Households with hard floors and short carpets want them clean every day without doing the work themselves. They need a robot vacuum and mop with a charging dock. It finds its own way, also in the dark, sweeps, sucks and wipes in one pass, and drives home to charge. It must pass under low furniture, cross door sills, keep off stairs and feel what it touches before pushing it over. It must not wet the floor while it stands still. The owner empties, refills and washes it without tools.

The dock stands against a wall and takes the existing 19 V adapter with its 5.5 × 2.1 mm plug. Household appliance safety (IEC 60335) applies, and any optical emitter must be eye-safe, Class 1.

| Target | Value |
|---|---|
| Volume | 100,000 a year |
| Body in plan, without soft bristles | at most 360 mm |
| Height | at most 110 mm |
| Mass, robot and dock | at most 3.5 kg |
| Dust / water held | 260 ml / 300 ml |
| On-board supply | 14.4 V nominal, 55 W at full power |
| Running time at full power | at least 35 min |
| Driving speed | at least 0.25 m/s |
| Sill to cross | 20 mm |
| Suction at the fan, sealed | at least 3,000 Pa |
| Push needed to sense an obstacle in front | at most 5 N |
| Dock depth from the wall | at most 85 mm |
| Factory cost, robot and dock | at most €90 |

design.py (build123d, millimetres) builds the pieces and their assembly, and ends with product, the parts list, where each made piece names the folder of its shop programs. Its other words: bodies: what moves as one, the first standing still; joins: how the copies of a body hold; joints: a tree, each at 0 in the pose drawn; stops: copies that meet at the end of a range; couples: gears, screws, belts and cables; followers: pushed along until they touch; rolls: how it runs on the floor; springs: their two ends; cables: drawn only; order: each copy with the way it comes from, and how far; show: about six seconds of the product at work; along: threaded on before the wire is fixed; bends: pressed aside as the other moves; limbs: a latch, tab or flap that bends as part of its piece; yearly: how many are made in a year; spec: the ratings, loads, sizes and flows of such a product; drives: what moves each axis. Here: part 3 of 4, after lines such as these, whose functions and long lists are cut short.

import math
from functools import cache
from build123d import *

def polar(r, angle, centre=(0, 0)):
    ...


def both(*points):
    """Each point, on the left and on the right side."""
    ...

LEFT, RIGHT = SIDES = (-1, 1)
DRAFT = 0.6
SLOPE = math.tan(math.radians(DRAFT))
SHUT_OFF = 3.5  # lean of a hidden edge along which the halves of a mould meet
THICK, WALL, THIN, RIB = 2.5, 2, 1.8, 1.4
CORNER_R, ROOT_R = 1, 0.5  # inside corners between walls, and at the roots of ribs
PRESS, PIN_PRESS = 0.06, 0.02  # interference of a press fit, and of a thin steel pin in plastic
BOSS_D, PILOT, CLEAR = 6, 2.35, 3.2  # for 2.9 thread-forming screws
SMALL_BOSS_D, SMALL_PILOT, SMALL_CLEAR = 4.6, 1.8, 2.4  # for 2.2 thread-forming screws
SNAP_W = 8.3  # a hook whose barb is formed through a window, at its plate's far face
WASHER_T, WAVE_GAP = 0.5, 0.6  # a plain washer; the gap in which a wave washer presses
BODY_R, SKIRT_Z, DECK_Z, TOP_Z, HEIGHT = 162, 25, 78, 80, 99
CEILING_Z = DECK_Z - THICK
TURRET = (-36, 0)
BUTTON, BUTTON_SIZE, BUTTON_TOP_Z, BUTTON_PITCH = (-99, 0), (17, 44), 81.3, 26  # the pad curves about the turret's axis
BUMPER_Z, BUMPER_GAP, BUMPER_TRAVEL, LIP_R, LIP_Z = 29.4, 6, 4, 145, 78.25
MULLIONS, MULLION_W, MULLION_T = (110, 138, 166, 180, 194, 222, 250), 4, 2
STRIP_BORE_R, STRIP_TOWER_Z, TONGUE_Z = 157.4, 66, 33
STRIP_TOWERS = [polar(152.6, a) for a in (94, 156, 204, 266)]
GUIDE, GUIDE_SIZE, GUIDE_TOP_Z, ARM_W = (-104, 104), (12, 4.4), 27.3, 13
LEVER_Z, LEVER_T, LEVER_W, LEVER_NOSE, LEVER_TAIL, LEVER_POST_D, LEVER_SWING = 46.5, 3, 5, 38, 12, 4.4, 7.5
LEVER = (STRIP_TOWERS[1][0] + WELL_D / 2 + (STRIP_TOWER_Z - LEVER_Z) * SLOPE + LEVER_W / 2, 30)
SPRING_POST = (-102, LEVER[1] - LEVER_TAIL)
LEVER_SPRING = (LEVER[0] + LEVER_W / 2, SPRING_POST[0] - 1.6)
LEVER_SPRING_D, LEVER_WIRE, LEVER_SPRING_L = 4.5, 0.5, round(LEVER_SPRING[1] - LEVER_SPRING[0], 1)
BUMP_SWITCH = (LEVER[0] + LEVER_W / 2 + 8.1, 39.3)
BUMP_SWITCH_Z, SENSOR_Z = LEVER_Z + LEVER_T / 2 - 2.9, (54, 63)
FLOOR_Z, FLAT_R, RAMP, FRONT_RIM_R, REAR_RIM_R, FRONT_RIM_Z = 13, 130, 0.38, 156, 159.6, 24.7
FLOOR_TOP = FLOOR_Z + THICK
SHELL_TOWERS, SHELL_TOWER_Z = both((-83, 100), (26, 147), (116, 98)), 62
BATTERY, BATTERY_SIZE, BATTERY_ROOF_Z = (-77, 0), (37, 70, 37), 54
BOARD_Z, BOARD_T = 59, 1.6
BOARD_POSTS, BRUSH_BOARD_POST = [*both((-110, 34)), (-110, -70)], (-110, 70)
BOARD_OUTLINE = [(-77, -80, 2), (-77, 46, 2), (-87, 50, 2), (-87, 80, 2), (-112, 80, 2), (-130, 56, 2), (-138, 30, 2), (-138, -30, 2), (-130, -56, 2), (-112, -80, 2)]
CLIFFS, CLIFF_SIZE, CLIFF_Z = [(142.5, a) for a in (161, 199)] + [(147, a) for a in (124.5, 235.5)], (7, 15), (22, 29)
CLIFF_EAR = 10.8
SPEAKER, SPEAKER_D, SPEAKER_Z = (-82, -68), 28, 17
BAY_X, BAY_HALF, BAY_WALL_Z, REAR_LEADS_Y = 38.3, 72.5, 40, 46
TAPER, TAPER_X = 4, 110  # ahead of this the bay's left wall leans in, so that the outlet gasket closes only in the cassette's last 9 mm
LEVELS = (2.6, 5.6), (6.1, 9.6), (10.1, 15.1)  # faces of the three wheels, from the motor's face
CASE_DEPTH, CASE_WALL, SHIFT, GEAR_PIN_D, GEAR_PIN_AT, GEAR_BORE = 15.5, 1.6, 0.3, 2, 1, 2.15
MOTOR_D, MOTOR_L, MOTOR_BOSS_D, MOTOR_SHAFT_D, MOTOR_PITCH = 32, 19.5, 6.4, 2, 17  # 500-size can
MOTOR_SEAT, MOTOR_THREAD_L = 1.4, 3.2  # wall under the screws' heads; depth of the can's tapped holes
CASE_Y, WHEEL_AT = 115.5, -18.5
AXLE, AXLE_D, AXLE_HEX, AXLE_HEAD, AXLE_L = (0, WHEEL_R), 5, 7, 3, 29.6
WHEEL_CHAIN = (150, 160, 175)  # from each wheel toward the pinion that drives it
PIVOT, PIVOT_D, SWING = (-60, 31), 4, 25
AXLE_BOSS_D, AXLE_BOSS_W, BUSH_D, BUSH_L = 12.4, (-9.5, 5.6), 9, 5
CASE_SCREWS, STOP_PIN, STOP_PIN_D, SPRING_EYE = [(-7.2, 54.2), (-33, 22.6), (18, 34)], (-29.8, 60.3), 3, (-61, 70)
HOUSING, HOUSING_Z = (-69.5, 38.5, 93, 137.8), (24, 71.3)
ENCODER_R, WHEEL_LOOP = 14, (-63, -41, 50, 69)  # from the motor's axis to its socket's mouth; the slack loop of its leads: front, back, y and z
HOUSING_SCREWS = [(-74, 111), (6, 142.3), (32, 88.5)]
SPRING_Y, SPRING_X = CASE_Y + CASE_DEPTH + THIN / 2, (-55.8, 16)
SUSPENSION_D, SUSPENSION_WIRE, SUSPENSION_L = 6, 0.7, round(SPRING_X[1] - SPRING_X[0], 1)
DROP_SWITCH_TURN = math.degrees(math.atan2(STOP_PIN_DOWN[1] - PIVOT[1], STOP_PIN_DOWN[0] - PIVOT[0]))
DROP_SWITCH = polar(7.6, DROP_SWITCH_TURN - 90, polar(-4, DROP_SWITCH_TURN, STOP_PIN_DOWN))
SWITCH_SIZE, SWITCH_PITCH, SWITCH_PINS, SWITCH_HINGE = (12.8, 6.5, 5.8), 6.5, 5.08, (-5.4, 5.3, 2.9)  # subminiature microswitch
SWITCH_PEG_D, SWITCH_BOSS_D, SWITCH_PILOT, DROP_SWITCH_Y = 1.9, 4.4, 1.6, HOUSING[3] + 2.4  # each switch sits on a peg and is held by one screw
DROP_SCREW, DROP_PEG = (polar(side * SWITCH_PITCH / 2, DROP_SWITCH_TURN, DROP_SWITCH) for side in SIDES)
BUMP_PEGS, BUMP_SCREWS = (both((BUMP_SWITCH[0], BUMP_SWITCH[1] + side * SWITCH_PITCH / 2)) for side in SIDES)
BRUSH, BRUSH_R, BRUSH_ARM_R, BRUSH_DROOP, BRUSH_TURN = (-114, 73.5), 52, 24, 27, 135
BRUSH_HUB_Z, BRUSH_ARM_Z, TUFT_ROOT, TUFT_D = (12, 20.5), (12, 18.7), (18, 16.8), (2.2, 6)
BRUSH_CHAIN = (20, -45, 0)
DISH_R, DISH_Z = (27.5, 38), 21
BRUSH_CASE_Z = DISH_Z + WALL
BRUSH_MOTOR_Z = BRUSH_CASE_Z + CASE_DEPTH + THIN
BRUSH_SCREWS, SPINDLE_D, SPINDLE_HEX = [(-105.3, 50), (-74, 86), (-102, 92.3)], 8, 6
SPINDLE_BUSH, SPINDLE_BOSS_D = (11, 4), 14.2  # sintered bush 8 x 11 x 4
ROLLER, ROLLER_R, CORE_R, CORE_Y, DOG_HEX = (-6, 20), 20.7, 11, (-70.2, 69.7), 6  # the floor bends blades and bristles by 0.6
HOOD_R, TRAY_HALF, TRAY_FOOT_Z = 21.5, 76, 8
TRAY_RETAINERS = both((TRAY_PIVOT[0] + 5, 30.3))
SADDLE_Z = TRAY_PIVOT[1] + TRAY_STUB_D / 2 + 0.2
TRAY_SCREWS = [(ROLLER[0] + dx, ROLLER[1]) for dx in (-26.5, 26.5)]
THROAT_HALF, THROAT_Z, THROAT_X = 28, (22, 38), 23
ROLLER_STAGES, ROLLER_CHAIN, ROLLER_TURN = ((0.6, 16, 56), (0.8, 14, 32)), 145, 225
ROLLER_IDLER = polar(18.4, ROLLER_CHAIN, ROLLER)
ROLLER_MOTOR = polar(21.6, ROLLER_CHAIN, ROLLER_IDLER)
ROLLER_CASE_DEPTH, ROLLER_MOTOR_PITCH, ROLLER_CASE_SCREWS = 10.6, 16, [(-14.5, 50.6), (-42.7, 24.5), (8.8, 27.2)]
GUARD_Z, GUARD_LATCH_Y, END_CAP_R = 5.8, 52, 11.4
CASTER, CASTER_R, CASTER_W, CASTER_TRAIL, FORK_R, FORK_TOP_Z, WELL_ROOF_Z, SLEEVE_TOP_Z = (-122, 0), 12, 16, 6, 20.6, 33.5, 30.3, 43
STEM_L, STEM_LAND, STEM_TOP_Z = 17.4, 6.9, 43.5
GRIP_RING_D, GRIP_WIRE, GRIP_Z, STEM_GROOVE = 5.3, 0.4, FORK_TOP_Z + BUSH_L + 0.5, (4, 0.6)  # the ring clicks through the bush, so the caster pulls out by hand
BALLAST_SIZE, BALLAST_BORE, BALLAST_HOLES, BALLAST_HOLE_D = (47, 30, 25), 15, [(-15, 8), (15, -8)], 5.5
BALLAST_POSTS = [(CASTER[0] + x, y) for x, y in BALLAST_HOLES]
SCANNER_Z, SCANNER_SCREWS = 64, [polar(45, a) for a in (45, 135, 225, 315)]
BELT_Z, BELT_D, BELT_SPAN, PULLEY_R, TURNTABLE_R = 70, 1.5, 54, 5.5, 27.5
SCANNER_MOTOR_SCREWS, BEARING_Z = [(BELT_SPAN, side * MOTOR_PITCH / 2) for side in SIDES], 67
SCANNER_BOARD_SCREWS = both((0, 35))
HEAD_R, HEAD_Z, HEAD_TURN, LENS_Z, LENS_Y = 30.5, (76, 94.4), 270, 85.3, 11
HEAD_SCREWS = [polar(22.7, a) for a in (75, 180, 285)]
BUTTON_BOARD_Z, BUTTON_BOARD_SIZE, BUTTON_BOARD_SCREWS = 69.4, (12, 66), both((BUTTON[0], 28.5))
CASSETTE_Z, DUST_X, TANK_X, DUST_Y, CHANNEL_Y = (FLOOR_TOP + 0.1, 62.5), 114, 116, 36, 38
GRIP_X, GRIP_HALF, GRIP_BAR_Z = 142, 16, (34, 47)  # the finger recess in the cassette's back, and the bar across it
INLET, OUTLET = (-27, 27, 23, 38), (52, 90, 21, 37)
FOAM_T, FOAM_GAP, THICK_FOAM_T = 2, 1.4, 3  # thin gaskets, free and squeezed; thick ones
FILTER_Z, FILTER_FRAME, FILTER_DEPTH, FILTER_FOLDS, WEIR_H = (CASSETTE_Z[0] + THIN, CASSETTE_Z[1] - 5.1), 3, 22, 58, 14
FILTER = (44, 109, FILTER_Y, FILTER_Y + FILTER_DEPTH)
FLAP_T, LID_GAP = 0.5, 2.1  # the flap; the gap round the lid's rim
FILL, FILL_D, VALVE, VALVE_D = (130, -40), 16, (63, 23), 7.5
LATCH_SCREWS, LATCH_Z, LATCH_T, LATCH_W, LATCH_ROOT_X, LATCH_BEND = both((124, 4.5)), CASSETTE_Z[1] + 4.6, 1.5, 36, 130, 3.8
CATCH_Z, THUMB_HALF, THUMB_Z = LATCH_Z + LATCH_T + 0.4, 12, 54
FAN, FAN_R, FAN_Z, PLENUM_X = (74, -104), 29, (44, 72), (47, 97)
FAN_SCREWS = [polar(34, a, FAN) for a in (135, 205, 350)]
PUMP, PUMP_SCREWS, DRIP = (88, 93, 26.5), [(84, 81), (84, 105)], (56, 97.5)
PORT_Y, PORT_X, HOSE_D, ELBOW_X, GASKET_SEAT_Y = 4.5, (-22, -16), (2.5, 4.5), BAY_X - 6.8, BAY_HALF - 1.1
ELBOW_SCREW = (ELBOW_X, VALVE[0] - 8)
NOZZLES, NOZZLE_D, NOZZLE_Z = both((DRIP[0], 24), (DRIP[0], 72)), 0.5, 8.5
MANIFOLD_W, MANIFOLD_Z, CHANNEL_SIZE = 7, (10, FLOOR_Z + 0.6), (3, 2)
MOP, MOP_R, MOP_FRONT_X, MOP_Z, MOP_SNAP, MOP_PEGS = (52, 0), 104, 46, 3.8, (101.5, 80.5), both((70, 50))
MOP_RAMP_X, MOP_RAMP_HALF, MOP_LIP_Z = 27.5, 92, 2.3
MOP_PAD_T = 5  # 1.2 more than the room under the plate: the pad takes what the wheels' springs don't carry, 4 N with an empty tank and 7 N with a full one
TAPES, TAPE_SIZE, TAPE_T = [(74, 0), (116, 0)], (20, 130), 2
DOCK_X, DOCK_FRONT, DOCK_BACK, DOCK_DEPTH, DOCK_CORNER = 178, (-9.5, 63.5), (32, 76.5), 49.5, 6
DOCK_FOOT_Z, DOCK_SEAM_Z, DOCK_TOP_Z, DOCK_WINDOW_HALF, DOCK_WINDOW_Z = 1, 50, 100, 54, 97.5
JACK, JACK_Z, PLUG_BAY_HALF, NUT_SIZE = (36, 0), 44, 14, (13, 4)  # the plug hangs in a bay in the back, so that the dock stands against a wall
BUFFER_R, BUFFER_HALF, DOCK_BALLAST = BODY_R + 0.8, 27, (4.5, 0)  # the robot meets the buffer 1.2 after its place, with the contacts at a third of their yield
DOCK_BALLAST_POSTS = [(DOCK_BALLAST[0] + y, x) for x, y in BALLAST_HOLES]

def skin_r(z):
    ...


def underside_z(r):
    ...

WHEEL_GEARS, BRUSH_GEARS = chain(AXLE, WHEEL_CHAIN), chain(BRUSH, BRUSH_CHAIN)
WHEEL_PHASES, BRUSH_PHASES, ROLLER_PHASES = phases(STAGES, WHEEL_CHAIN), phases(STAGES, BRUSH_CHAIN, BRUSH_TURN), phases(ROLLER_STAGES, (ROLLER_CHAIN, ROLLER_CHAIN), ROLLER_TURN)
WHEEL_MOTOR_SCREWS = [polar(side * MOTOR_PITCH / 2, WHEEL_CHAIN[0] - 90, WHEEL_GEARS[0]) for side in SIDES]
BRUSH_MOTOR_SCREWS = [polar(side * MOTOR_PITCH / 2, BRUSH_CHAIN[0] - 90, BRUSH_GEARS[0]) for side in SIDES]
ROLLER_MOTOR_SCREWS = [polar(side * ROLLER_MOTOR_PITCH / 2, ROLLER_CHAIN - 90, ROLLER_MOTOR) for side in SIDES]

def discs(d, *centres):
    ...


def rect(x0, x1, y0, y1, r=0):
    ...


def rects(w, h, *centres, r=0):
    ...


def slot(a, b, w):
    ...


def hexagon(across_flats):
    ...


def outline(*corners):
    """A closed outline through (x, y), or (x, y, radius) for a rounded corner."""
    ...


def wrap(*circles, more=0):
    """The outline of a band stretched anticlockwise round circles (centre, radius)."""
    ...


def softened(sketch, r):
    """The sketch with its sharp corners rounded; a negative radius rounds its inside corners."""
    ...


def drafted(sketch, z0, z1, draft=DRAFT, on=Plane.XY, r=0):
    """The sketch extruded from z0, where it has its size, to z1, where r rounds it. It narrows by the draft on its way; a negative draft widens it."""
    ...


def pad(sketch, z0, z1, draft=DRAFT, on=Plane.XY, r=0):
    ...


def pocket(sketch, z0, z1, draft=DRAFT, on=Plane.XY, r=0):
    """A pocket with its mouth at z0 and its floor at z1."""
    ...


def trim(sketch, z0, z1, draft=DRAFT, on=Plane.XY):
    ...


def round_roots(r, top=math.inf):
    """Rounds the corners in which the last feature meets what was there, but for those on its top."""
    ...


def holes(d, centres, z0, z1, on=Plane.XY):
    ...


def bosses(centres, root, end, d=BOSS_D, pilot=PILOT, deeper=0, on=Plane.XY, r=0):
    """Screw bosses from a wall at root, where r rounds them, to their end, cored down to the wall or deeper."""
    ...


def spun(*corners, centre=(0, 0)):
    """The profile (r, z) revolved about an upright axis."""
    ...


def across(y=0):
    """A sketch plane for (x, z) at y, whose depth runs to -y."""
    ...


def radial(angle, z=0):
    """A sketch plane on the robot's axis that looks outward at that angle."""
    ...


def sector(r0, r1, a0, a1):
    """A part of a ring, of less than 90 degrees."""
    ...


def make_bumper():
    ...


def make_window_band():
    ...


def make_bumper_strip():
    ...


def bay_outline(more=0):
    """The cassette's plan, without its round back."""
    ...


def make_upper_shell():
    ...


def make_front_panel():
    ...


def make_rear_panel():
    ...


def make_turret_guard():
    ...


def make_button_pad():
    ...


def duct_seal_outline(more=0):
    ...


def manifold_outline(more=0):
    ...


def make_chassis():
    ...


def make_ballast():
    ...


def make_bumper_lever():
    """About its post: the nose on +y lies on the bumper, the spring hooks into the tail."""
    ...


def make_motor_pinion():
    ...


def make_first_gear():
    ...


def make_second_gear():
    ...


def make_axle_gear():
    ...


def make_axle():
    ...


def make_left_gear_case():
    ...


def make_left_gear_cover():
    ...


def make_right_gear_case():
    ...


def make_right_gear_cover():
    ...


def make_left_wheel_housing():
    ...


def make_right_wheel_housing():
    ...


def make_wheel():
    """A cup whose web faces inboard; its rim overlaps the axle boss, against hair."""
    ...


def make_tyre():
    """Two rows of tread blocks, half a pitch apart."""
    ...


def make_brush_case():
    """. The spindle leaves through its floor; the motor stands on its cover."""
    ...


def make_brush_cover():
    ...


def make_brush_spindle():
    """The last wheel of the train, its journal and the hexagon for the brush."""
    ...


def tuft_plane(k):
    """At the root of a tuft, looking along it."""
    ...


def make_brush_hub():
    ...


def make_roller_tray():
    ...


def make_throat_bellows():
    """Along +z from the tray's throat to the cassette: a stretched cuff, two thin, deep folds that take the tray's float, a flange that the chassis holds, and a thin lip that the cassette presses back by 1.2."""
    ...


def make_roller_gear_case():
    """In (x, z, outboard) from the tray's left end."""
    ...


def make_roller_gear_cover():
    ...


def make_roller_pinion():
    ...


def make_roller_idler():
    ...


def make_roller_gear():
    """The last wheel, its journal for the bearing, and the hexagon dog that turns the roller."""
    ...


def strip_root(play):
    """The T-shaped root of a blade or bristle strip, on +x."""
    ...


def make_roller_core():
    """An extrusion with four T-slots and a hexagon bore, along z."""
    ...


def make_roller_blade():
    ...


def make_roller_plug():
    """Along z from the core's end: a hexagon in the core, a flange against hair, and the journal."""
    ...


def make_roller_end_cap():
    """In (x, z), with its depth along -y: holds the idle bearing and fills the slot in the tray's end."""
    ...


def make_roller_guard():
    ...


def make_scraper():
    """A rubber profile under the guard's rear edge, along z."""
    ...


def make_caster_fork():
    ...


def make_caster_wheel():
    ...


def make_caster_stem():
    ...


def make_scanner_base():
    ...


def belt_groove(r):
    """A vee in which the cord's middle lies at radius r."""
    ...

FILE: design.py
@cache
def make_scanner_pulley():
    with BuildPart() as pulley:
        add(spun((1 - PRESS / 2, BELT_Z - 2.3), (PULLEY_R + 0.9, BELT_Z - 2.3), *belt_groove(PULLEY_R), (PULLEY_R + 0.9, BELT_Z + 2.3), (3.6, BELT_Z + 2.3), (3.5, BELT_Z - 0.8), (2.2, BELT_Z - 0.8), (2.1, BELT_Z + 2), (1 - PRESS / 2, BELT_Z + 2)))
    return pulley.part


def head_apertures():
    return drafted(discs(7, (LENS_Y, LENS_Z)) + discs(10, (-LENS_Y, LENS_Z)), 40, 22, 0, Plane.YZ)


@cache
def make_scanner_cover():
    (z0, z1) = HEAD_Z
    with BuildPart() as cover:
        add(spun((HEAD_R - 1.5, z0), (HEAD_R, z0), (HEAD_R - 0.25, z1, 2), (0, z1), (0, z1 - 1.5), (HEAD_R - 1.75, z1 - 1.5, 0.6)))
        bosses(HEAD_SCREWS, z1 - 1.5, z0 + 1.2, SMALL_BOSS_D, SMALL_PILOT)
        add(head_apertures(), mode=Mode.SUBTRACT)
    return cover.part


# ---------------------------------------------------------------- cassette, fan duct and mop
def on_taper(shape):
    """A shape drawn at a straight left wall, turned with that wall's taper."""
    return shape.rotate(Axis((TAPER_X, -BAY_HALF, 0), (0, 0, 1)), -TAPER)


def grip_recess(more=0):
    return rect(GRIP_X - more, 200, -GRIP_HALF - more, GRIP_HALF + more, 2 + more)


def cassette_outline(inset=0):
    return (bay_outline(-inset) & discs(2 * (BODY_R - 0.2 - inset))) - grip_recess(inset)


def dust_outline(inset=0):
    x0, x1, y1, r = BAY_X + THIN + inset, DUST_X - inset, DUST_Y - inset, max(1.6 - inset, 0.8)
    left = lambda x: (TAPER_X - x) * math.tan(math.radians(TAPER)) - BAY_HALF + THIN + inset
    return outline((x0, left(x0), r), (x1, left(x1), r), (x1, y1, r), (x0, y1, r))


def tank_outline(inset=0):
    return softened(cassette_outline(THIN + inset) - rect(0, TANK_X + inset, -100, CHANNEL_Y + inset, 3), max(1.5 - inset, 0.5))


def cassette_front_holes():
    return drafted(rect(*INLET, 3) + discs(VALVE_D, VALVE), BAY_X - 5, BAY_X + 3, 0, Plane.YZ)


def outlet_frame(more):
    x0, x1, z0, z1 = OUTLET
    return rect(x0 - more, x1 + more, z0 - more, z1 + more, 1 + more)


def cassette_side_holes():
    """The outlet, and round it the gasket's seat."""
    seat_depth = on_taper(drafted(rect(0, 200, -100, -GASKET_SEAT_Y), 0, TOP_Z, 0))
    return drafted(outlet_frame(0), BAY_HALF + 5, BAY_HALF - 8, 0, across()) + (drafted(outlet_frame(4.8), BAY_HALF + 5, 0, 0, across()) & seat_depth)


@cache
def make_cassette():
    """The dust chamber holds 260 ml beside its filter; 300 ml of water lie along its right side and behind it."""
    (z0, z1), (x0, x1, y0, y1) = CASSETTE_Z, FILTER
    floor = z0 + THIN
    with BuildPart() as tub:
        pad(cassette_outline(), z1, z0, r=THIN + ROOT_R)
        pocket(dust_outline(), z1, floor, r=THIN / 2)
        pocket(tank_outline(), z1, floor, r=THIN / 2)
        pad(grip_recess(1) & (discs(2 * BODY_R - 0.8) - discs(2 * (BODY_R - 3))), *GRIP_BAR_Z[::-1])  # a finger hooks behind this bar while the thumb presses the latch
        pen = rect(x0 - 1.6, 200, -90, y1 + 5.2, 2.2) - rect(x0 - 0.4, 210, -100, y1 + 4, 1) + slot((x1 + 1, -90), (x1 + 1, y0 + 9), 1.2)
        pad(on_taper(pen) & dust_outline(-0.6), floor + WEIR_H, floor - 0.5, -DRAFT)  # guides for the filter, and a weir that keeps settled dirt off it
        round_roots(ROOT_R, floor + WEIR_H)
        pad(on_taper(rect(x0 + 2, x1 - 2, y1, y1 + RIB)), floor, floor + 3)
        add([cassette_front_holes(), cassette_side_holes()], mode=Mode.SUBTRACT)
    return tub.part


def dust_lid_outline(more=0):
    return rect(0, (DUST_X + TANK_X) / 2 + more, -100, (DUST_Y + CHANNEL_Y) / 2 + more, 3)


@cache
def make_tank_lid():
    z0, z1 = CASSETTE_Z[1], CASSETTE_Z[1] + WALL
    with BuildPart() as lid:
        pad(cassette_outline() - dust_lid_outline(0.1), z0, z1, 0)
        pad(tank_outline(0.15) - tank_outline(1.35), z0, z0 - 2, 0)
        pad(discs(SMALL_BOSS_D, *LATCH_SCREWS), z0, z0 - 2.2)
        pad(discs(SMALL_BOSS_D + 0.4, *LATCH_SCREWS) + rects(RIB, LATCH_W - 4, (LATCH_ROOT_X - 1, 0), (LATCH_ROOT_X - 11, 0)), z1, LATCH_Z, 0)
        pocket(discs(SMALL_PILOT, *LATCH_SCREWS), LATCH_Z, z0 - 1)
        holes(FILL_D, [FILL], z0, z1)
    return lid.part


@cache
def make_dust_lid():
    z0, z1 = CASSETTE_Z[1], CASSETTE_Z[1] + WALL
    with BuildPart() as lid:
        pad(cassette_outline() & dust_lid_outline(-0.1), z0, z1, 0)
        pad(dust_outline(LID_GAP), z0 + 0.5, z0 - 5)
        round_roots(ROOT_R)
        pocket(dust_outline(LID_GAP + RIB), z0 - 5, z0, r=RIB / 2)
        pad(rects(30, RIB, ((BAY_X + DUST_X) / 2, 0)), z1 - 0.5, z1 + 3.5)  # grip
        round_roots(RIB / 2)
        back = FILTER[3] - (z0 - 5 - FILTER_Z[0]) * SLOPE
        add(on_taper(drafted(outline((back - 0.05, z0 + 0.5), (back + 0.02, z0 - 6.5), (back + 0.7, z0 - 8), (back + 1.5, z0 - 8), (back + 1.6, z0 + 0.5)), FILTER[0] + 2, FILTER[1] - 3, 0, Plane.YZ)))  # wedges the filter against its gasket
        round_roots(0.8)
    return lid.part


@cache
def make_lid_seal():
    """A foam ring 3 wide, squeezed by 30% between the lid's rim and the bin's wall."""
    with BuildPart() as seal:
        pad(dust_outline(-0.45) - dust_outline(LID_GAP + 0.45), 0, THICK_FOAM_T, 0)
    return seal.part


def filter_frame():
    (x0, x1, _, _), (z0, z1) = FILTER, FILTER_Z
    return rect(x0, x1, z0, z1, 0.5) - rect(x0 + FILTER_FRAME, x1 - FILTER_FRAME, z0 + FILTER_FRAME, z1 - FILTER_FRAME, 0.5)


@cache
def make_filter_gasket():
    with BuildPart() as gasket:
        pad(filter_frame() & rect(0, 200, FILTER_Z[0] + THIN / 2, TOP_Z), 0, FOAM_T, 0)  # it ends above the bin's rounded corner
    return gasket.part


@cache
def make_duct_seal():
    with BuildPart() as seal:
        pad(duct_seal_outline(), 0, FOAM_T, 0)
    return seal.part


@cache
def make_outlet_gasket():
    with BuildPart() as gasket:
        pad(outlet_frame(4.4) - outlet_frame(0), 0, FOAM_T, 0)
    return gasket.part


@cache
def make_inlet_flap():
    """Hangs shut by its weight; about 50 Pa lift it."""
    y0, y1, z0, z1 = INLET
    with BuildPart() as flap:
        pad(rect(y0 - 2, y1 + 2, z0 - 2, z1 + 9, 2), 0, FLAP_T, 0)
    return flap.part


@cache
def make_fill_plug():
    """Its bead catches under the tank's lid; the hole in its top lets air in as the pump draws."""
    r = FILL_D / 2
    with BuildPart() as plug:
        add(spun((0.65, 1.4), (r + 2, 1.4), (r + 2, 0), (r + 0.3, 0), (r + 0.3, -WALL), (r + 0.7, -WALL - 0.6), (r - 0.6, -4.5), (r - 1.8, -4.5), (r - 2, -0.4), (0.65, -0.4)))
        pad(slot((0, r + 1), (0, r + 6), 7), 0, 1.4, 0)
    return plug.part

@cache
def make_cassette_latch():
    """A leaf on the tank's lid: two barbs catch behind the rear wall, and a thumb presses the cup that hangs between them in the cassette's recess."""
    z0, z1, catch, rim = LATCH_Z, LATCH_Z + LATCH_T, skin_r(CATCH_Z) - WALL - 1.3, discs(2 * BODY_R - 1.2)
    cup = lambda more: rect(GRIP_X + 2.8 - more, 180, -THUMB_HALF - more, THUMB_HALF + more, 2 + more)
    with BuildPart() as latch:
        pad(rect(LATCH_ROOT_X - 13, 190, -LATCH_W / 2, LATCH_W / 2, 2), z0, z1, 0)
        pad(cup(LATCH_T), z0 + 0.5, THUMB_Z - LATCH_T, r=1.5 * LATCH_T)
        round_roots(LATCH_T / 2)
        pocket(cup(0), z1, THUMB_Z, r=LATCH_T / 2)
        trim(rim, THUMB_Z - LATCH_T, z1, 0)
        pad(rect(BODY_R - 3.4, BODY_R - 1.9, 2 - THUMB_HALF, THUMB_HALF - 2, 0.6), THUMB_Z, THUMB_Z + 1.5)
        for side in SIDES:
            pad(outline((catch - 5, z1), (catch, z1), (catch, CATCH_Z + 1.2), (catch - 1, CATCH_Z + 1.2)), side * (THUMB_HALF + 1.5), side * (LATCH_W / 2 - 0.5), 0, across())
        holes(SMALL_CLEAR, LATCH_SCREWS, z0, z1)
    return latch.part


@cache
def make_fan_duct():
    """Roofs the plenum, carries the fan, and leads its exhaust to the grille."""
    z0, z1 = BAY_WALL_Z, BAY_WALL_Z + WALL
    start, knee, end = polar(FAN_R + 1.5, 226, FAN), (42, -140), polar(158.2, 282.7)
    with BuildPart() as duct:
        pad(outline((PLENUM_X[0] - 2, -60), (PLENUM_X[0] - 2, -110), (39.3, -114), (39.3, -139), (31, -160), (60, -170), (113, -125), (113, -106), (PLENUM_X[1] + 2, -98), (PLENUM_X[1] + 2, -60)) - bay_outline(0.35) & discs(2 * 159.4), z0, z1)
        pad(slot(start, knee, 1.8) + slot(knee, end, 1.8), z1, CEILING_Z - 0.5)
        pad(discs(BOSS_D + 0.4, *FAN_SCREWS), z1, FAN_Z[0], 2)
        pocket(discs(28, FAN) - rects(30, 1.6, FAN) - rects(1.6, 30, FAN), z0, z1, 0)  # a cross keeps fingers from the impeller
        pocket(discs(CLEAR, *FAN_SCREWS), z0, FAN_Z[0], -1)
    return duct.part


@cache
def make_fan_seal():
    with BuildPart() as seal:
        pad(discs(40) - discs(28), 0, THICK_FOAM_T, 0)
    return seal.part


def mop_outline(inset=0):
    with BuildSketch() as sketch:
        add(discs(2 * (MOP_R - inset), MOP) & rect(MOP_FRONT_X + inset, 200, -200, 200))
        fillet(sketch.vertices().filter_by(lambda v: v.X < MOP[0]), 6 - inset)
    return sketch.sketch


def mop_windows():
    return rects(2, 8, *both((MOP_SNAP[0] + 2.3, MOP_SNAP[1])))


def mop_hook_z():
    return underside_z(math.hypot(MOP_SNAP[0] + 1.5, MOP_SNAP[1] + 4)) + THICK


def under_mop_ramp(lift=0):
    """All that lies under the ramp of 33 degrees at the plate's leading edge."""
    return drafted(outline((MOP_RAMP_X - 3, FLOOR_Z + 1.2 + lift), (MOP_RAMP_X - 3, 0), (MOP_FRONT_X - 3.2, 0), (MOP_FRONT_X - 3.2, MOP_LIP_Z + lift)), -MOP_R, MOP_R, 0, across())


@cache
def make_mop_plate():
    """A ramp lifts it over sills, the tapes lie sunk in its underside, and the nozzles drip through it on to the pad. Two ramped hooks let go under a pull of about 20 N."""
    z1, (x, y), hook, (w, length), front = MOP_Z + THICK, MOP_SNAP, mop_hook_z(), TAPE_SIZE, MOP_FRONT_X
    with BuildPart() as plate:
        pad(mop_outline(), MOP_Z, FLOOR_Z)
        pocket(mop_outline(1.6), FLOOR_Z, z1, r=CORNER_R)
        pad(outline((MOP_RAMP_X, FLOOR_Z), (MOP_RAMP_X, MOP_LIP_Z), (front - 0.3, MOP_LIP_Z), (front - 0.2, MOP_Z), (front + 1, MOP_Z), (front + 1, MOP_Z + RIB), (front - 4, MOP_Z + RIB, 2), (MOP_RAMP_X + 2.4, FLOOR_Z)), -MOP_RAMP_HALF, MOP_RAMP_HALF, 0, across())
        fillet(edges(Select.NEW).filter_by(Axis.Y).sort_by(Axis.Z)[-1], RIB / 2)
        pad(rects(front - MOP_RAMP_X, RIB, *[((front + MOP_RAMP_X) / 2 + 1, k * 44) for k in range(-2, 3)]), MOP_Z + 1, FLOOR_Z - 0.5)
        add(under_mop_ramp(), mode=Mode.SUBTRACT)
        pad(rects(w + 5, length + 5, *TAPES, r=2.5), z1, z1 + TAPE_T - 0.5)
        pocket(rects(w + 1.6, length + 1.6, *TAPES, r=1), MOP_Z, MOP_Z + TAPE_T, r=0.7)
        pad(discs(4, *MOP_PEGS), FLOOR_TOP - 0.2, z1, -DRAFT)
        pocket(discs(1.6, *MOP_PEGS), FLOOR_TOP - 0.2, z1 + 3)
        for side in SIDES:
            add(drafted(outline((x - 0.1, z1 - 1), (x + 1.3, z1 - 1), (x + 1.3, hook - 0.15), (x + 2.1, hook + 0.5), (x + 2.1, hook + 0.9), (x + 1.1, hook + 3), (x + 0.05, hook + 3)), -5, 5, 0, across(side * y)) & drafted(rects(9, SNAP_W, (x, side * y)), MOP_Z, 30, SHUT_OFF))
        pocket(mop_windows(), MOP_Z, z1)
        holes(7, NOZZLES, MOP_Z, z1)
    return plate.part


@cache
def manifold_blank():
    (z0, z1), (width, depth) = MANIFOLD_Z, CHANNEL_SIZE
    with BuildPart() as manifold:
        pad(manifold_outline(), z1, z0)
        pocket(manifold_outline((width - MANIFOLD_W) / 2), z1, z1 - depth)
        pad(discs(2.6, *NOZZLES), z0, NOZZLE_Z, 15)
    return manifold.part


@cache
def make_drip_manifold():
    """Welded under the floor, which shuts its channel. The pump's pulses fill it, and four equal orifices share them across the pad."""
    with BuildPart() as manifold:
        add(manifold_blank())
        holes(NOZZLE_D, NOZZLES, NOZZLE_Z, MANIFOLD_Z[1])
    return manifold.part


@cache
def make_mop_pad():
    with BuildPart() as cloth:
        pad(mop_outline(), 0, MOP_PAD_T, 0)
    return cloth.part


# ---------------------------------------------------------------- boards, bare
@cache
def make_main_board():
    with BuildPart() as board:
        pad(outline(*BOARD_OUTLINE), 0, BOARD_T, 0)
        holes(SMALL_CLEAR, [*BOARD_POSTS, BRUSH_BOARD_POST], 0, BOARD_T)
    return board.part


@cache
def make_button_board():
    with BuildPart() as board:
        pad(rects(*BUTTON_BOARD_SIZE, BUTTON, r=2), 0, BOARD_T, 0)
        holes(SMALL_CLEAR, BUTTON_BOARD_SCREWS, 0, BOARD_T)
    return board.part


# ---------------------------------------------------------------- springs and bought parts but for the tufts
@cache
def make_spring(outer, wire, length):
    with BuildPart() as spring:
        pad(discs(outer) - discs(outer - 2 * wire), 0, length, 0)
    return spring.part


@cache
def make_screw(d, length, head, high, point):
    with BuildPart() as screw:
        add(spun((0, -length), (d / 2 - min(point, 0.4 * d), -length), (d / 2, point - length), (d / 2, 0), (head / 2, 0), (head / 2, high / 2), (0.33 * head, high), (0, high)))
        pocket(rects(d, d / 4) + rects(d / 4, d), high, high / 2.5, 0)
    return screw.part


def make_tapping_screw(d, length):
    return make_screw(d, length, *{2: (3.8, 1.65), 2.2: (4.2, 1.8), 2.9: (5.5, 2.4)}[d], 0.8 * d)


def make_machine_screw(d, length):
    return make_screw(d, length, *{2: (4, 1.6), 2.5: (5, 2.1)}[d], 0.3)


@cache
def make_ring(bore, outside, width):
    """A washer, a bush or one ring of a ball bearing."""
    with BuildPart() as ring:
        pad(discs(outside) - discs(bore), 0, width, 0)
        if width > 2:
            chamfer(ring.edges().filter_by(GeomType.CIRCLE).group_by(SortBy.RADIUS)[-1], 0.25)
    return ring.part


@cache
def make_grip_ring():
    with BuildPart() as ring:
        with BuildSketch(Plane.XZ):
            add(discs(GRIP_WIRE, ((GRIP_RING_D - GRIP_WIRE) / 2, 0)))
        revolve(revolution_arc=310)
    return ring.part


@cache
def make_dowel(d, length):
    with BuildPart() as dowel:
        pad(discs(d), 0, length, 0)
        chamfer(dowel.edges().filter_by(GeomType.CIRCLE), d / 10)
    return dowel.part


@cache
def make_motor(d, length, boss, shaft, thread, pitch, tabs=0):
    """A brushed motor's can, below its face at z = 0."""
    with BuildPart() as can:
        add(spun((0, 1.2), (boss / 2, 1.2), (boss / 2, 0), (d / 2, 0, 0.9), (d / 2, 2.5 - length), (d / 2 - 0.5, 2.5 - length), (d / 2 - 0.5, -length), (0, -length)))
        holes(shaft + 0.04, [(0, 0)], 2, -length)
        holes(thread, [(side * pitch / 2, 0) for side in SIDES], 0, -MOTOR_THREAD_L)
        if tabs:
            pad(rects(0.4, 2.5, *[(side * d / 3, 0) for side in SIDES]), -length, -length - tabs, 0)
    return can.part


@cache
def make_rotor(shaft, front, back):
    with BuildPart() as rotor:
        pad(discs(shaft), -back, front, 0)
        chamfer(rotor.edges().group_by(Axis.Z)[-1], 0.2)
    return rotor.part


@cache
def make_encoder_board():
    """Two Hall sensors and the motor's side-entry socket, on the can's back; the socket's mouth faces +x, which is up in the robot."""
    with BuildPart() as board:
        pad(rect(-5, ENCODER_R, -5, 5, 1) - discs(3), -MOTOR_L, -MOTOR_L - 1.2, 0)
        pad(rects(1.5, 2.5, (6, 2.2), (6, -2.2)), -MOTOR_L - 1.2, -MOTOR_L - 3.5, 0)
        pad(rect(9, ENCODER_R, -4.8, 4.8), -MOTOR_L - 1.2, -MOTOR_L - 5, 0)
    return board.part


@cache
def make_switch_case():
    length, high, thick = SWITCH_SIZE
    with BuildPart() as case:
        pad(rect(-length / 2, length / 2, -1.5, high - 1.5, 0.4), 0, thick, 0)
        pad(rects(0.5, 3.5, *[(k * SWITCH_PINS, -3.25) for k in (-1, 0, 1)]), 2.3, 3.5, 0)
        holes(2.1, [(side * SWITCH_PITCH / 2, 0) for side in SIDES], 0, thick)
        pad(discs(1.9, SWITCH_HINGE[:2]), 0, thick, 0)
        pocket(discs(2, SWITCH_HINGE[:2]) + rect(-2.75, -0.25, 2.2, 5), 1.2, 4.6, 0)
        holes(1.3, [SWITCH_HINGE[:2]], 0, thick)
    return case.part


@cache
def make_switch_lever():
    hinge = SWITCH_HINGE[:2]
    with BuildPart() as lever:
        pad(discs(1.2, hinge), 0.1, SWITCH_SIZE[2] - 0.1, 0)
        pad(discs(1.7, hinge) + slot(hinge, polar(10.65, 12.5, hinge), 0.3), 1.3, 4.5, 0)
        pad(rect(-2.3, -0.7, 4, 6), 2.1, 3.7, 0)  # the plunger
    return lever.part


@cache
def make_cliff_sensor():
    (w, length), (z0, z1) = CLIFF_SIZE, CLIFF_Z
    with BuildPart() as sensor:
        pad(rects(w, length, r=1), z0 + 1, z1, 0)
        pad(rects(w + 1.6, length + 1.6, r=1) + slot((0, 0), (0, CLIFF_EAR), 5) - discs(SMALL_CLEAR, (0, CLIFF_EAR)), z1, z1 + 1.2, 0)
        pad(discs(4, (0, -3.5), (0, 3.5)), z0 + 1, z0, 20)
    return sensor.part


@cache
def make_bumper_sensors(a0, a1, eyes):
    """A curved strip on the mullions, with infrared eyes that look through the window band."""
    z0, z1 = SENSOR_Z
    r = skin_r(TONGUE_Z) - WALL - MULLION_T - 0.6 + (LIP_Z + 0.5 - z1) * SLOPE - 0.03
    with BuildPart() as strip:
        pad(sector(r - 1.2, r, a0, a1), z0, z1, 0)
        for angle in eyes:
            pad(discs(4), r - 0.5, r + 1.8, 10, radial(angle, (z0 + z1) / 2))
        pad(rects(8, 4), r - 1, r - 3.6, 0, radial((a0 + a1) / 2, (z0 + z1) / 2))
    return strip.part


@cache
def make_dock_receiver():
    with BuildPart() as receiver:
        pad(rect(3, 7.5, -3, 3), -3, 3, 0)
        pad(slot((0, 0), (3.5, 0), 5) - discs(SMALL_CLEAR), -1.2, 0, 0)
        pad(discs(3.4), 7.5, 8.3, 20, Plane.YZ)
    return receiver.part


@cache
def make_speaker():
    r = SPEAKER_D / 2
    with BuildPart() as speaker:
        add(spun((r, 0), (r, 1.4), (11, 3.2), (6.75, 3.2), (6.75, 5), (0, 5), (0, 1.2), (5, 2), (r - 2, 0.6), (r - 2, 0)))
    return speaker.part


@cache
def make_battery():
    """Four sleeved 18650 cells along y, with the protection board across one end and a socket, mouth down, at the back."""
    w, length, _ = BATTERY_SIZE
    with BuildPart() as pack:
        pad(discs(w / 2, *[(u * w / 4, v * w / 4) for u in SIDES for v in SIDES]) + rects(w / 2 + 4, w / 2 + 4), -length / 2 + 3, length / 2, 0, across(), 1)
        pad(rects(w, w, r=w / 4), -length / 2 + 3, -length / 2, 0, across(), 1)
        pad(rect(w / 4, w / 2 + 8, -7, 5), -3.5, 3.5, 0)
    return pack.part


@cache
def make_tuft():
    """Free, its bristles fan out round its axis and hang 3 below the floor, which spreads them flat as drawn."""
    length, fan = (BRUSH_R - 0.7 - TUFT_ROOT[0]) / math.cos(math.radians(BRUSH_DROOP)), (TUFT_D[1] - 1.6) / 2
    floor = (TUFT_ROOT[1] - length * math.sin(math.radians(BRUSH_DROOP))) / math.cos(math.radians(BRUSH_DROOP)) - 0.82
    with BuildPart() as tuft:
        pad(discs(TUFT_D[0] + PRESS), 0, 14, 0)
        for angle in range(0, 360, 60):
            low, wide = polar(fan, angle)
            with BuildSketch(Plane.XY.offset(13)):
                add(discs(0.6, polar(0.75, angle)))
            with BuildSketch(Plane.XY.offset(length)):
                add(discs(1.6, (floor + min(low, 0), wide * (0.8 if low > 0 else 1.3))))
            loft()
    return tuft.part


@cache
def make_bristle_strip():
    """Its tufts lean so that their tips run in a V."""
    length, count = CORE_Y[1] - CORE_Y[0], 27
    with BuildPart() as strip:
        pad(strip_root(0), 0, length, 0)
        add([Solid.make_cone(0.7, 1.5, ROLLER_R - CORE_R - 0.1, Plane((CORE_R, 0, length * (k + 0.5) / count), z_dir=(*polar(1, 50 * abs(2 * k / (count - 1) - 1) - 25), 0))) for k in range(count)])
    return strip.part


@cache
def make_scanner_belt():
    with BuildPart() as belt:
        path = wrap(((0, 0), TURNTABLE_R), ((BELT_SPAN, 0), PULLEY_R)).wire()
        with BuildSketch(Plane(path @ 0, z_dir=path % 0)):
            Circle(BELT_D / 2)
        sweep(path=path)
    return belt.part


@cache
def make_scanner_board():
    """Under the base: the sending coil stands in the bearing's spigot, the light barrier under the turntable's ribs."""
    with BuildPart() as board:
        pad(discs(52) + slot(*SCANNER_BOARD_SCREWS, 6) - discs(SMALL_CLEAR, *SCANNER_BOARD_SCREWS), SCANNER_Z - 1.2, SCANNER_Z, 0)
        pad(discs(21) - discs(12), SCANNER_Z, BEARING_Z + 6)
        pad(discs(3.8, (22.7, 0)), SCANNER_Z, SCANNER_Z + WALL, 0)
        pad(rect(-20, -15, 5.5, 15.5) + rect(17, 22, -14, -8), SCANNER_Z - 1.2, SCANNER_Z - 5, 0)
    return board.part


@cache
def make_head_board():
    z0 = HEAD_Z[0]
    with BuildPart() as board:
        pad(discs(55) - discs(SMALL_CLEAR, *HEAD_SCREWS), z0, z0 + 1.2, 0)
        pad(discs(20) - discs(12), z0, BEARING_Z + 7.4, 0)  # the receiving coil
        pad(rects(9, 9, (-10, 0)), z0 + 1.2, z0 + 2.6, 0)
    return board.part


@cache
def make_rangefinder():
    with BuildPart() as optics:
        pad(rect(2, 17, -18, 18, 2), HEAD_Z[0] + 1.2, LENS_Z + 6, 0)
        pad(discs(6, (LENS_Y, LENS_Z)) + discs(9, (-LENS_Y, LENS_Z)), 17, 23.5, 0, Plane.YZ)
    return optics.part


@cache
def make_fan_housing():
    """Draws from below and blows toward the grille; its motor and driver stand on top."""
    z0, z1 = FAN_Z
    with BuildPart() as fan:
        add(spun((13, z0), (FAN_R, z0, 2), (FAN_R, z1 - 8, 4), (17, z1 - 8), (17, z1, 1.5), (0, z1), (0, z1 - 2), (1.55, z1 - 2), (1.55, z1 - 9.5), (FAN_R - 1.5, z1 - 9.5, 2.5), (FAN_R - 1.5, z0 + 1.5), (13, z0 + 1.5)))
        ears = [(x - FAN[0], y - FAN[1]) for x, y in FAN_SCREWS]
        pad(Sketch() + [slot((0.9 * x, 0.9 * y), (x, y), 6.5) for x, y in ears] - discs(2 * FAN_R - 3), z0, z0 + WALL, 0)
        holes(CLEAR, ears, z0, z0 + WALL)
        pocket(rects(26, 13, r=2), 20, FAN_R + 1, 0, radial(258, z0 + 9))
        pad(rect(-5, 5, 16, 22), z1 - 8, z1 - 3, 0)  # socket
    return fan.part


@cache
def make_impeller():
    z0, z1 = FAN_Z
    with BuildPart() as impeller:
        add(spun((0, z1 - 2.1), (1.5, z1 - 2.1), (1.5, z1 - 10), (24, z1 - 10), (24, z1 - 11.2), (6, z1 - 11.2), (3, z1 - 17), (0, z1 - 18)))
        with BuildSketch() as blades:
            with PolarLocations(17, 9):
                Rectangle(15, 1, rotation=40)
        pad(blades.sketch, z1 - 11, z0 + 2.2, 0)
    return impeller.part


@cache
def make_pump():
    with BuildPart() as pump:
        pad(rects(15, 14, r=3), PORT_X[1], 0, 0, Plane.YZ)
        pad(discs(12), 0, 19, 0, Plane.YZ)
        ports = [(side * PORT_Y, 0) for side in SIDES]
        pad(discs(3, *ports) - discs(1.4, *ports), PORT_X[1], PORT_X[0], 0, Plane.YZ)
        ears = [(x - PUMP[0], y - PUMP[1]) for x, y in PUMP_SCREWS]
        pad(slot(*ears, 6) - discs(SMALL_CLEAR, *ears), -1, 0.6, 0)
    return pump.part


@cache
def make_water_elbow():
    (y, z), wall = VALVE, BAY_X - 2.45
    with BuildPart() as elbow:
        pad(rects(6, 6, VALVE, r=1), ELBOW_X - 2.5, wall, 0, Plane.YZ)
        pad(discs(4, VALVE), wall, BAY_X - 0.2, 0, Plane.YZ)
        pad(discs(3, VALVE), BAY_X - 0.2, BAY_X + 6.5, 0, Plane.YZ)
        pad(slot((ELBOW_X, y - 2), ELBOW_SCREW, 4.6) - discs(SMALL_CLEAR, ELBOW_SCREW), z, z + 1.6, 0)
        pad(discs(3, (ELBOW_X, z)), -y - 3, -y - 8, 0, across())
        holes(1.5, [VALVE], ELBOW_X - 1, BAY_X + 7, Plane.YZ)
        holes(1.4, [(ELBOW_X, z)], -y, -y - 8, across())
    return elbow.part


@cache
def make_water_valve():
    """A grommet along +z through the tank's wall, as the elbow's nozzle holds it open; its slit shuts when the cassette is drawn."""
    r = VALVE_D / 2
    with BuildPart() as valve:
        add(spun((2.3, -0.6), (r + 1.2, -0.6), (r + 1.2, 0), (r + 0.3, 0), (r + 0.3, THIN), (r + 0.6, THIN + 0.3), (r - 1.2, 4.8), (1.3, 4.8), (1.3, 1)))
    return valve.part


def hose(*points):
    with BuildPart() as tube:
        with BuildLine() as path:
            FilletPolyline(*points, radius=5.5)
        with BuildSketch(Plane(path.line @ 0, z_dir=path.line % 0)):
            Circle(HOSE_D[1] / 2)
            Circle(HOSE_D[0] / 2, mode=Mode.SUBTRACT)
        sweep()
    return tube.part


@cache
def make_suction_hose():
    (y, z), (px, py, pz) = VALVE, PUMP
    return hose((ELBOW_X, y + 3.2, z), (ELBOW_X, 78, z), (50, 78, z), (60, py - PORT_Y, pz), (px + PORT_X[1] - 0.2, py - PORT_Y, pz))


@cache
def make_drip_hose():
    return hose((PUMP[0] + PORT_X[1] - 0.2, DRIP[1], PUMP[2]), (*DRIP, PUMP[2]), (*DRIP, FLOOR_TOP + 0.2))


@cache
def make_filter():
    """Its pleats give 290 cm2 of medium, and stand back from the outlet."""
    (x0, x1, y0, y1), (z0, z1) = FILTER, FILTER_Z
    folds = [(x0 + 1 + k * (x1 - x0 - 2) / FILTER_FOLDS, y0 + 5.5 if k % 2 else y1 - 0.5) for k in range(FILTER_FOLDS + 1)]
    with BuildPart() as pleats:
        pad(filter_frame(), -y1, -y0, 0, across())
        pad(outline(*folds, *[(x, y - 2.5) for x, y in folds[::-1]]), z0 + 1, z1 - 1, 0)
    return pleats.part


@cache
def make_hook_tape():
    with BuildPart() as tape:
        pad(rects(*TAPE_SIZE), 0, TAPE_T, 0)
    return tape.part


@cache
def make_dock_foot():
    with BuildPart() as foot:
        pad(discs(10), 0, -DOCK_FOOT_Z, 15)
    return foot.part


@cache
def make_dock_socket():
    """For a 5.5 x 2.1 barrel plug."""
    with BuildPart() as socket:
        add(spun((0, -13), (3.25, -13), (3.25, -8), (4, -8), (4, 0), (5, 0), (5, 1.5), (2.85, 1.5), (2.85, -7.5), (1, -7.5), (1, 0), (0, 0)))
    return socket.part


@cache
def make_socket_nut():
    with BuildPart() as nut:
        pad(hexagon(NUT_SIZE[0]) - discs(8), 0, NUT_SIZE[1], 0)
    return nut.part


# ---------------------------------------------------------------- places
def up(at, z, turn=0):
    return Location((*at, z), (0, 0, turn))


def down(at, z, turn=0):
    return Plane((*at, z), x_dir=(*polar(1, turn), 0), z_dir=(0, 0, -1)).location


def along_y(at, y, way, turn=0):
    """At (x, z) and y, with its z along +y or -y; turn is the direction of its x in the side view."""
    u, v = polar(1, turn)
    return Plane((at[0], y, at[1]), x_dir=(u, 0, v), z_dir=(0, way, 0)).location


def outboard(side, at, w=0, turn=0):
    return along_y(at, side * (CASE_Y + w), side, turn)


def on_tray(at, w=0, turn=0):
    return along_y(at, -TRAY_HALF - w, -1, turn)


def along_x(x, y=0, z=0):
    return Location((x, y, z)) * Plane.YZ.location


def on_scanner(at, z=0, turn=0):
    return up(TURRET, 0) * up(at, z, turn)


def bump_switch_place(side):
    at = (BUMP_SWITCH[0], side * BUMP_SWITCH[1])
    return up(at, BUMP_SWITCH_Z, 90) if side == RIGHT else down(at, BUMP_SWITCH_Z + SWITCH_SIZE[2], -90)


def drop_switch_place(side):
    return along_y(DROP_SWITCH, side * DROP_SWITCH_Y + (side == RIGHT) * SWITCH_SIZE[2], -1, DROP_SWITCH_TURN)


HEAD, DOCK, ON_ROLLER = on_scanner((0, 0), 0, HEAD_TURN), up((DOCK_X, 0), 0), along_y(ROLLER, CORE_Y[0], 1, ROLLER_PHASES[2])
FILTER_FOOT = Location((0, FILTER[2] - FOAM_T, FILTER_Z[0]))
ON_TAPER = up((TAPER_X, -BAY_HALF), 0, -TAPER) * up((-TAPER_X, BAY_HALF), 0)
FILTER_LEAN = ON_TAPER * FILTER_FOOT * Rot(DRAFT, 0, 0) * FILTER_FOOT.inverse()  # the filter leans with the bin's drafted wall, so that its gasket is squeezed evenly
BALLAST_TOP_Z, DOCK_BALLAST_Z = WELL_ROOF_Z + BALLAST_SIZE[2], DOCK_SEAM_Z - THICK - BALLAST_SIZE[2]
FLAP_PLANE = Plane((BAY_X + THIN + CASSETTE_Z[1] * SLOPE + 0.02, 0, 0), x_dir=(0, 1, 0), z_dir=(1, 0, SLOPE))

if __name__ == "__main__":
    screw, small_screw = make_tapping_screw(2.9, 9.5), make_tapping_screw(2.2, 6.5)
    motor_screw, washer, bush = make_machine_screw(2.5, 4), make_ring(3.2, 7, WASHER_T), make_ring(AXLE_D, BUSH_D, BUSH_L)
    assembly = Compound(children=[
        Location() * make_chassis(),  # Chassis-1
        Location() * make_upper_shell(),  # Upper shell-1
        Location() * make_front_panel(),  # Front panel-1
        Location() * make_rear_panel(),  # Rear panel-1
        Location() * make_button_pad(),  # Button pad-1
        up(TURRET, 0) * make_turret_guard(),  # Turret guard-1
        *[down(at, SHELL_TOWER_Z - WALL) * screw for at in SHELL_TOWERS],  # Shell screw
        Location() * make_bumper(),  # Bumper-1
        Location() * make_window_band(),  # Window band-1
        Location() * make_bumper_strip(),  # Bumper strip-1
        *[down(at, STRIP_TOWER_Z - WALL) * screw for at in STRIP_TOWERS],  # Bumper screw
        Location() * make_bumper_sensors(164.5, 195.5, (170, 176, 184, 190)),  # Obstacle sensor strip-1
        Location() * make_bumper_sensors(106, 114, (107.5, 112.5)),  # Wall sensor-1
        *[up(at, GUIDE_TOP_Z) * washer for at in both(GUIDE)],  # Guide washer
        *[up(at, GUIDE_TOP_Z + WASHER_T) * small_screw for at in both(GUIDE)],  # Guide screw
        *[up(at, LEVER_Z, 0 if at[1] > 0 else 180) * make_bumper_lever() for at in both(LEVER)],  # Bumper lever
        *[up(at, LEVER_Z + LEVER_T + 0.2) * washer for at in both(LEVER)],  # Lever washer
        *[up(at, LEVER_Z + LEVER_T + 0.2 + WASHER_T) * small_screw for at in both(LEVER)],  # Lever screw
        *[along_x(LEVER_SPRING[0], side * SPRING_POST[1], LEVER_Z + LEVER_T / 2) * make_spring(LEVER_SPRING_D, LEVER_WIRE, LEVER_SPRING_L) for side in SIDES],  # Lever spring
        *[bump_switch_place(side) * make_switch_case() for side in SIDES],  # Bumper switch
        *[bump_switch_place(side) * make_switch_lever() for side in SIDES],  # Bumper switch lever
        Location() * make_left_wheel_housing(),  # Left wheel housing-1
        Location() * make_right_wheel_housing(),  # Right wheel housing-1
        *[down(at, HOUSING_Z[0] - WALL) * screw for at in both(*HOUSING_SCREWS)],  # Housing screw
        across(-CASE_Y).location * make_left_gear_case(),  # Left gear case-1
        across(CASE_Y).location * make_right_gear_case(),  # Right gear case-1
        across(-CASE_Y).location * make_left_gear_cover(),  # Left gear cover-1
        across(CASE_Y).location * make_right_gear_cover(),  # Right gear cover-1
        *[outboard(side, at, CASE_DEPTH + THIN) * small_screw for side in SIDES for at in CASE_SCREWS],  # Gear cover screw
        *[outboard(side, WHEEL_GEARS[0], 0, WHEEL_CHAIN[0] - 90) * make_motor(MOTOR_D, MOTOR_L, MOTOR_BOSS_D, MOTOR_SHAFT_D, 2.5, MOTOR_PITCH) for side in SIDES],  # Wheel motor
        *[outboard(side, WHEEL_GEARS[0]) * make_rotor(MOTOR_SHAFT_D, 7, MOTOR_L + 4.5) for side in SIDES],  # Wheel rotor
        *[outboard(side, WHEEL_GEARS[0], 0, 90) * make_encoder_board() for side in SIDES],  # Encoder board
        *[outboard(side, WHEEL_GEARS[0], -MOTOR_L - 4.3) * make_ring(MOTOR_SHAFT_D, 9, 2.5) for side in SIDES],  # Encoder magnet
        *[outboard(side, at, MOTOR_SEAT) * motor_screw for side in SIDES for at in WHEEL_MOTOR_SCREWS],  # Wheel motor screw
        *[outboard(side, WHEEL_GEARS[0], 0, WHEEL_PHASES[0]) * make_motor_pinion() for side in SIDES],  # Motor pinion
        *[outboard(side, WHEEL_GEARS[1], 0, WHEEL_PHASES[1]) * make_first_gear() for side in SIDES],  # First gear
        *[outboard(side, WHEEL_GEARS[2], 0, WHEEL_PHASES[2]) * make_second_gear() for side in SIDES],  # Second gear
        *[outboard(side, at, GEAR_PIN_AT) * make_dowel(GEAR_PIN_D, 16) for side in SIDES for at in WHEEL_GEARS[1:3]],  # Gear pin
        *[outboard(side, AXLE, 0, WHEEL_PHASES[3]) * make_axle_gear() for side in SIDES],  # Axle gear
        *[outboard(side, AXLE, LEVELS[2][1] - AXLE_HEAD, WHEEL_PHASES[3]) * make_axle() for side in SIDES],  # Axle
        *[outboard(side, AXLE, w) * bush for side in SIDES for w in (AXLE_BOSS_W[0], AXLE_BOSS_W[1] - BUSH_L)],  # Bush
        *[outboard(side, AXLE, WHEEL_AT) * make_wheel() for side in SIDES],  # Wheel
        *[outboard(side, AXLE, WHEEL_AT) * make_tyre() for side in SIDES],  # Tyre
        *[along_y(PIVOT, side * (HOUSING[2] - 0.1), side) * make_dowel(PIVOT_D, 45) for side in SIDES],  # Pivot pin
        *[outboard(side, STOP_PIN, CASE_DEPTH - 6) * make_dowel(STOP_PIN_D, 20) for side in SIDES],  # Stop pin
        *[along_x(SPRING_X[0], side * SPRING_Y, SPRING_EYE[1]) * make_spring(SUSPENSION_D, SUSPENSION_WIRE, SUSPENSION_L) for side in SIDES],  # Suspension spring
        *[drop_switch_place(side) * make_switch_case() for side in SIDES],  # Drop switch
        *[drop_switch_place(side) * make_switch_lever() for side in SIDES],  # Drop switch lever
        *[up(at, BUMP_SWITCH_Z + SWITCH_SIZE[2]) * make_tapping_screw(2, 10) for at in BUMP_SCREWS],  # Bumper switch screw
        *[along_y(DROP_SCREW, side * (DROP_SWITCH_Y + SWITCH_SIZE[2]), side) * make_tapping_screw(2, 10) for side in SIDES],  # Drop switch screw
        up(CASTER, 0) * make_caster_fork(),  # Caster fork-1
        along_y((CASTER[0] + CASTER_TRAIL, CASTER_R), 0, 1) * make_caster_wheel(),  # Caster wheel-1
        along_y((CASTER[0] + CASTER_TRAIL, CASTER_R), -10, 1) * make_dowel(3, 20),  # Caster pin-1
        up(CASTER, STEM_TOP_Z) * make_caster_stem(),  # Caster stem-1
        up(CASTER, GRIP_Z) * make_grip_ring(),  # Grip ring-1
        up(CASTER, FORK_TOP_Z + 0.1) * bush,  # Bush-5
        up(CASTER, WELL_ROOF_Z) * make_ballast(),  # Ballast-1
        DOCK * down(DOCK_BALLAST, DOCK_SEAM_Z - THICK, 90) * make_ballast(),  # Ballast-2
        *[up(at, BALLAST_TOP_Z) * washer for at in BALLAST_POSTS],  # Ballast washer
        *[DOCK * down(at, DOCK_BALLAST_Z) * washer for at in DOCK_BALLAST_POSTS],  # Ballast washer

        *[up(at, BALLAST_TOP_Z + WASHER_T) * make_tapping_screw(2.2, 9.5) for at in BALLAST_POSTS],  # Ballast screw
        *[DOCK * down(at, DOCK_BALLAST_Z - WASHER_T) * make_tapping_screw(2.2, 9.5) for at in DOCK_BALLAST_POSTS],  # Ballast screw
        Location() * make_brush_case(),  # Brush case-1
        Location() * make_brush_cover(),  # Brush cover-1
        *[down(at, DISH_Z) * make_tapping_screw(2.2, 9.5) for at in BRUSH_SCREWS],  # Brush case screw
        *[up(at, BRUSH_MOTOR_Z) * small_screw for at in BRUSH_SCREWS],  # Brush cover screw
        down(BRUSH_GEARS[0], BRUSH_MOTOR_Z, BRUSH_CHAIN[0] - 90) * make_motor(MOTOR_D, MOTOR_L, MOTOR_BOSS_D, MOTOR_SHAFT_D, 2.5, MOTOR_PITCH, 2),  # Brush motor-1
        down(BRUSH_GEARS[0], BRUSH_MOTOR_Z) * make_rotor(MOTOR_SHAFT_D, 7, MOTOR_L),  # Brush rotor-1
        *[down(at, BRUSH_MOTOR_Z - MOTOR_SEAT) * motor_screw for at in BRUSH_MOTOR_SCREWS],  # Brush motor screw
        down(BRUSH_GEARS[0], BRUSH_MOTOR_Z, BRUSH_PHASES[0]) * make_motor_pinion(),  # Motor pinion-3
        down(BRUSH_GEARS[1], BRUSH_MOTOR_Z, BRUSH_PHASES[1]) * make_first_gear(),  # First gear-3
        down(BRUSH_GEARS[2], BRUSH_MOTOR_Z, BRUSH_PHASES[2]) * make_second_gear(),  # Second gear-3
        *[down(at, BRUSH_MOTOR_Z - GEAR_PIN_AT - 0.1) * make_dowel(GEAR_PIN_D, 16) for at in BRUSH_GEARS[1:]],  # Gear pin
        up(BRUSH, BRUSH_CASE_Z + THIN - SPINDLE_BUSH[1]) * make_ring(SPINDLE_D, *SPINDLE_BUSH),  # Spindle bush-1
        down(BRUSH, BRUSH_MOTOR_Z, BRUSH_TURN) * make_brush_spindle(),  # Brush spindle-1
        up(BRUSH, 0, BRUSH_TURN) * make_brush_hub(),  # Brush hub-1
        *[up(BRUSH, 0, BRUSH_TURN) * tuft_plane(k).location * make_tuft() for k in range(3)],  # Tuft
        down(BRUSH, BRUSH_HUB_Z[0] + WALL) * small_screw,  # Brush screw-1
        Location() * make_roller_tray(),  # Roller tray-1
        along_x(THROAT_X, 0, sum(THROAT_Z) / 2) * make_throat_bellows(),  # Throat bellows-1
        across(-TRAY_HALF).location * make_roller_gear_case(),  # Roller gear case-1
        across(-TRAY_HALF).location * make_roller_gear_cover(),  # Roller gear cover-1
        *[on_tray(at, THIN) * screw for at in TRAY_SCREWS],  # Roller case screw
        *[on_tray(at, ROLLER_CASE_DEPTH + CASE_WALL) * small_screw for at in ROLLER_CASE_SCREWS],  # Roller cover screw
        on_tray(ROLLER_MOTOR, 0, ROLLER_CHAIN - 90) * make_motor(27.7, 37.8, 10, 2.3, 2.5, ROLLER_MOTOR_PITCH, 3),  # Roller motor-1
        on_tray(ROLLER_MOTOR) * make_rotor(2.3, 10.2, 37.8),  # Roller rotor-1
        *[on_tray(at, MOTOR_SEAT) * motor_screw for at in ROLLER_MOTOR_SCREWS],  # Roller motor screw
        on_tray(ROLLER_MOTOR, 0, ROLLER_PHASES[0]) * make_roller_pinion(),  # Roller pinion-1
        on_tray(ROLLER_IDLER, 0, ROLLER_PHASES[1]) * make_roller_idler(),  # Roller idler-1
        on_tray(ROLLER_IDLER, 0.1) * make_dowel(GEAR_PIN_D, 12),  # Idler pin-1
        on_tray(ROLLER, 0, ROLLER_PHASES[2]) * make_roller_gear(),  # Roller gear-1
        *[along_y(ROLLER, y, 1) * make_ring(8, 10.6, 5) for y in (0.2 - TRAY_HALF, CORE_Y[1] + 2.3)],  # Roller bearing inner
        *[along_y(ROLLER, y, 1) * make_ring(10.7, 16, 5) for y in (0.2 - TRAY_HALF, CORE_Y[1] + 2.3)],  # Roller bearing outer
        ON_ROLLER * make_roller_core(),  # Roller core-1
        *[ON_ROLLER * up((0, 0), 0, turn) * make_roller_blade() for turn in (0, 180)],  # Roller blade
        *[ON_ROLLER * up((0, 0), 0, turn) * make_bristle_strip() for turn in (90, 270)],  # Bristle strip
        along_y(ROLLER, CORE_Y[1], 1, ROLLER_PHASES[2]) * make_roller_plug(),  # Roller plug-1
        across().location * make_roller_end_cap(),  # Roller end cap-1
        Location() * make_roller_guard(),  # Roller guard-1
        along_y((ROLLER[0] + 18.5, GUARD_Z), CORE_Y[1], -1) * make_scraper(),  # Scraper-1
        *[up(at, SADDLE_Z) * make_ring(3.2, 9, 0.8) for at in TRAY_RETAINERS],  # Tray washer
        *[up(at, SADDLE_Z + 0.8) * small_screw for at in TRAY_RETAINERS],  # Tray screw
        up(TURRET, 0) * make_scanner_base(),  # Scanner base-1
        up(TURRET, 0) * make_scanner_board(),  # Scanner board-1
        *[up(TURRET, 0) * down(at, SCANNER_Z - 1.2) * small_screw for at in SCANNER_BOARD_SCREWS],  # Scanner board screw
        *[up(TURRET, 0) * down(at, SCANNER_Z) * screw for at in SCANNER_SCREWS],  # Scanner screw
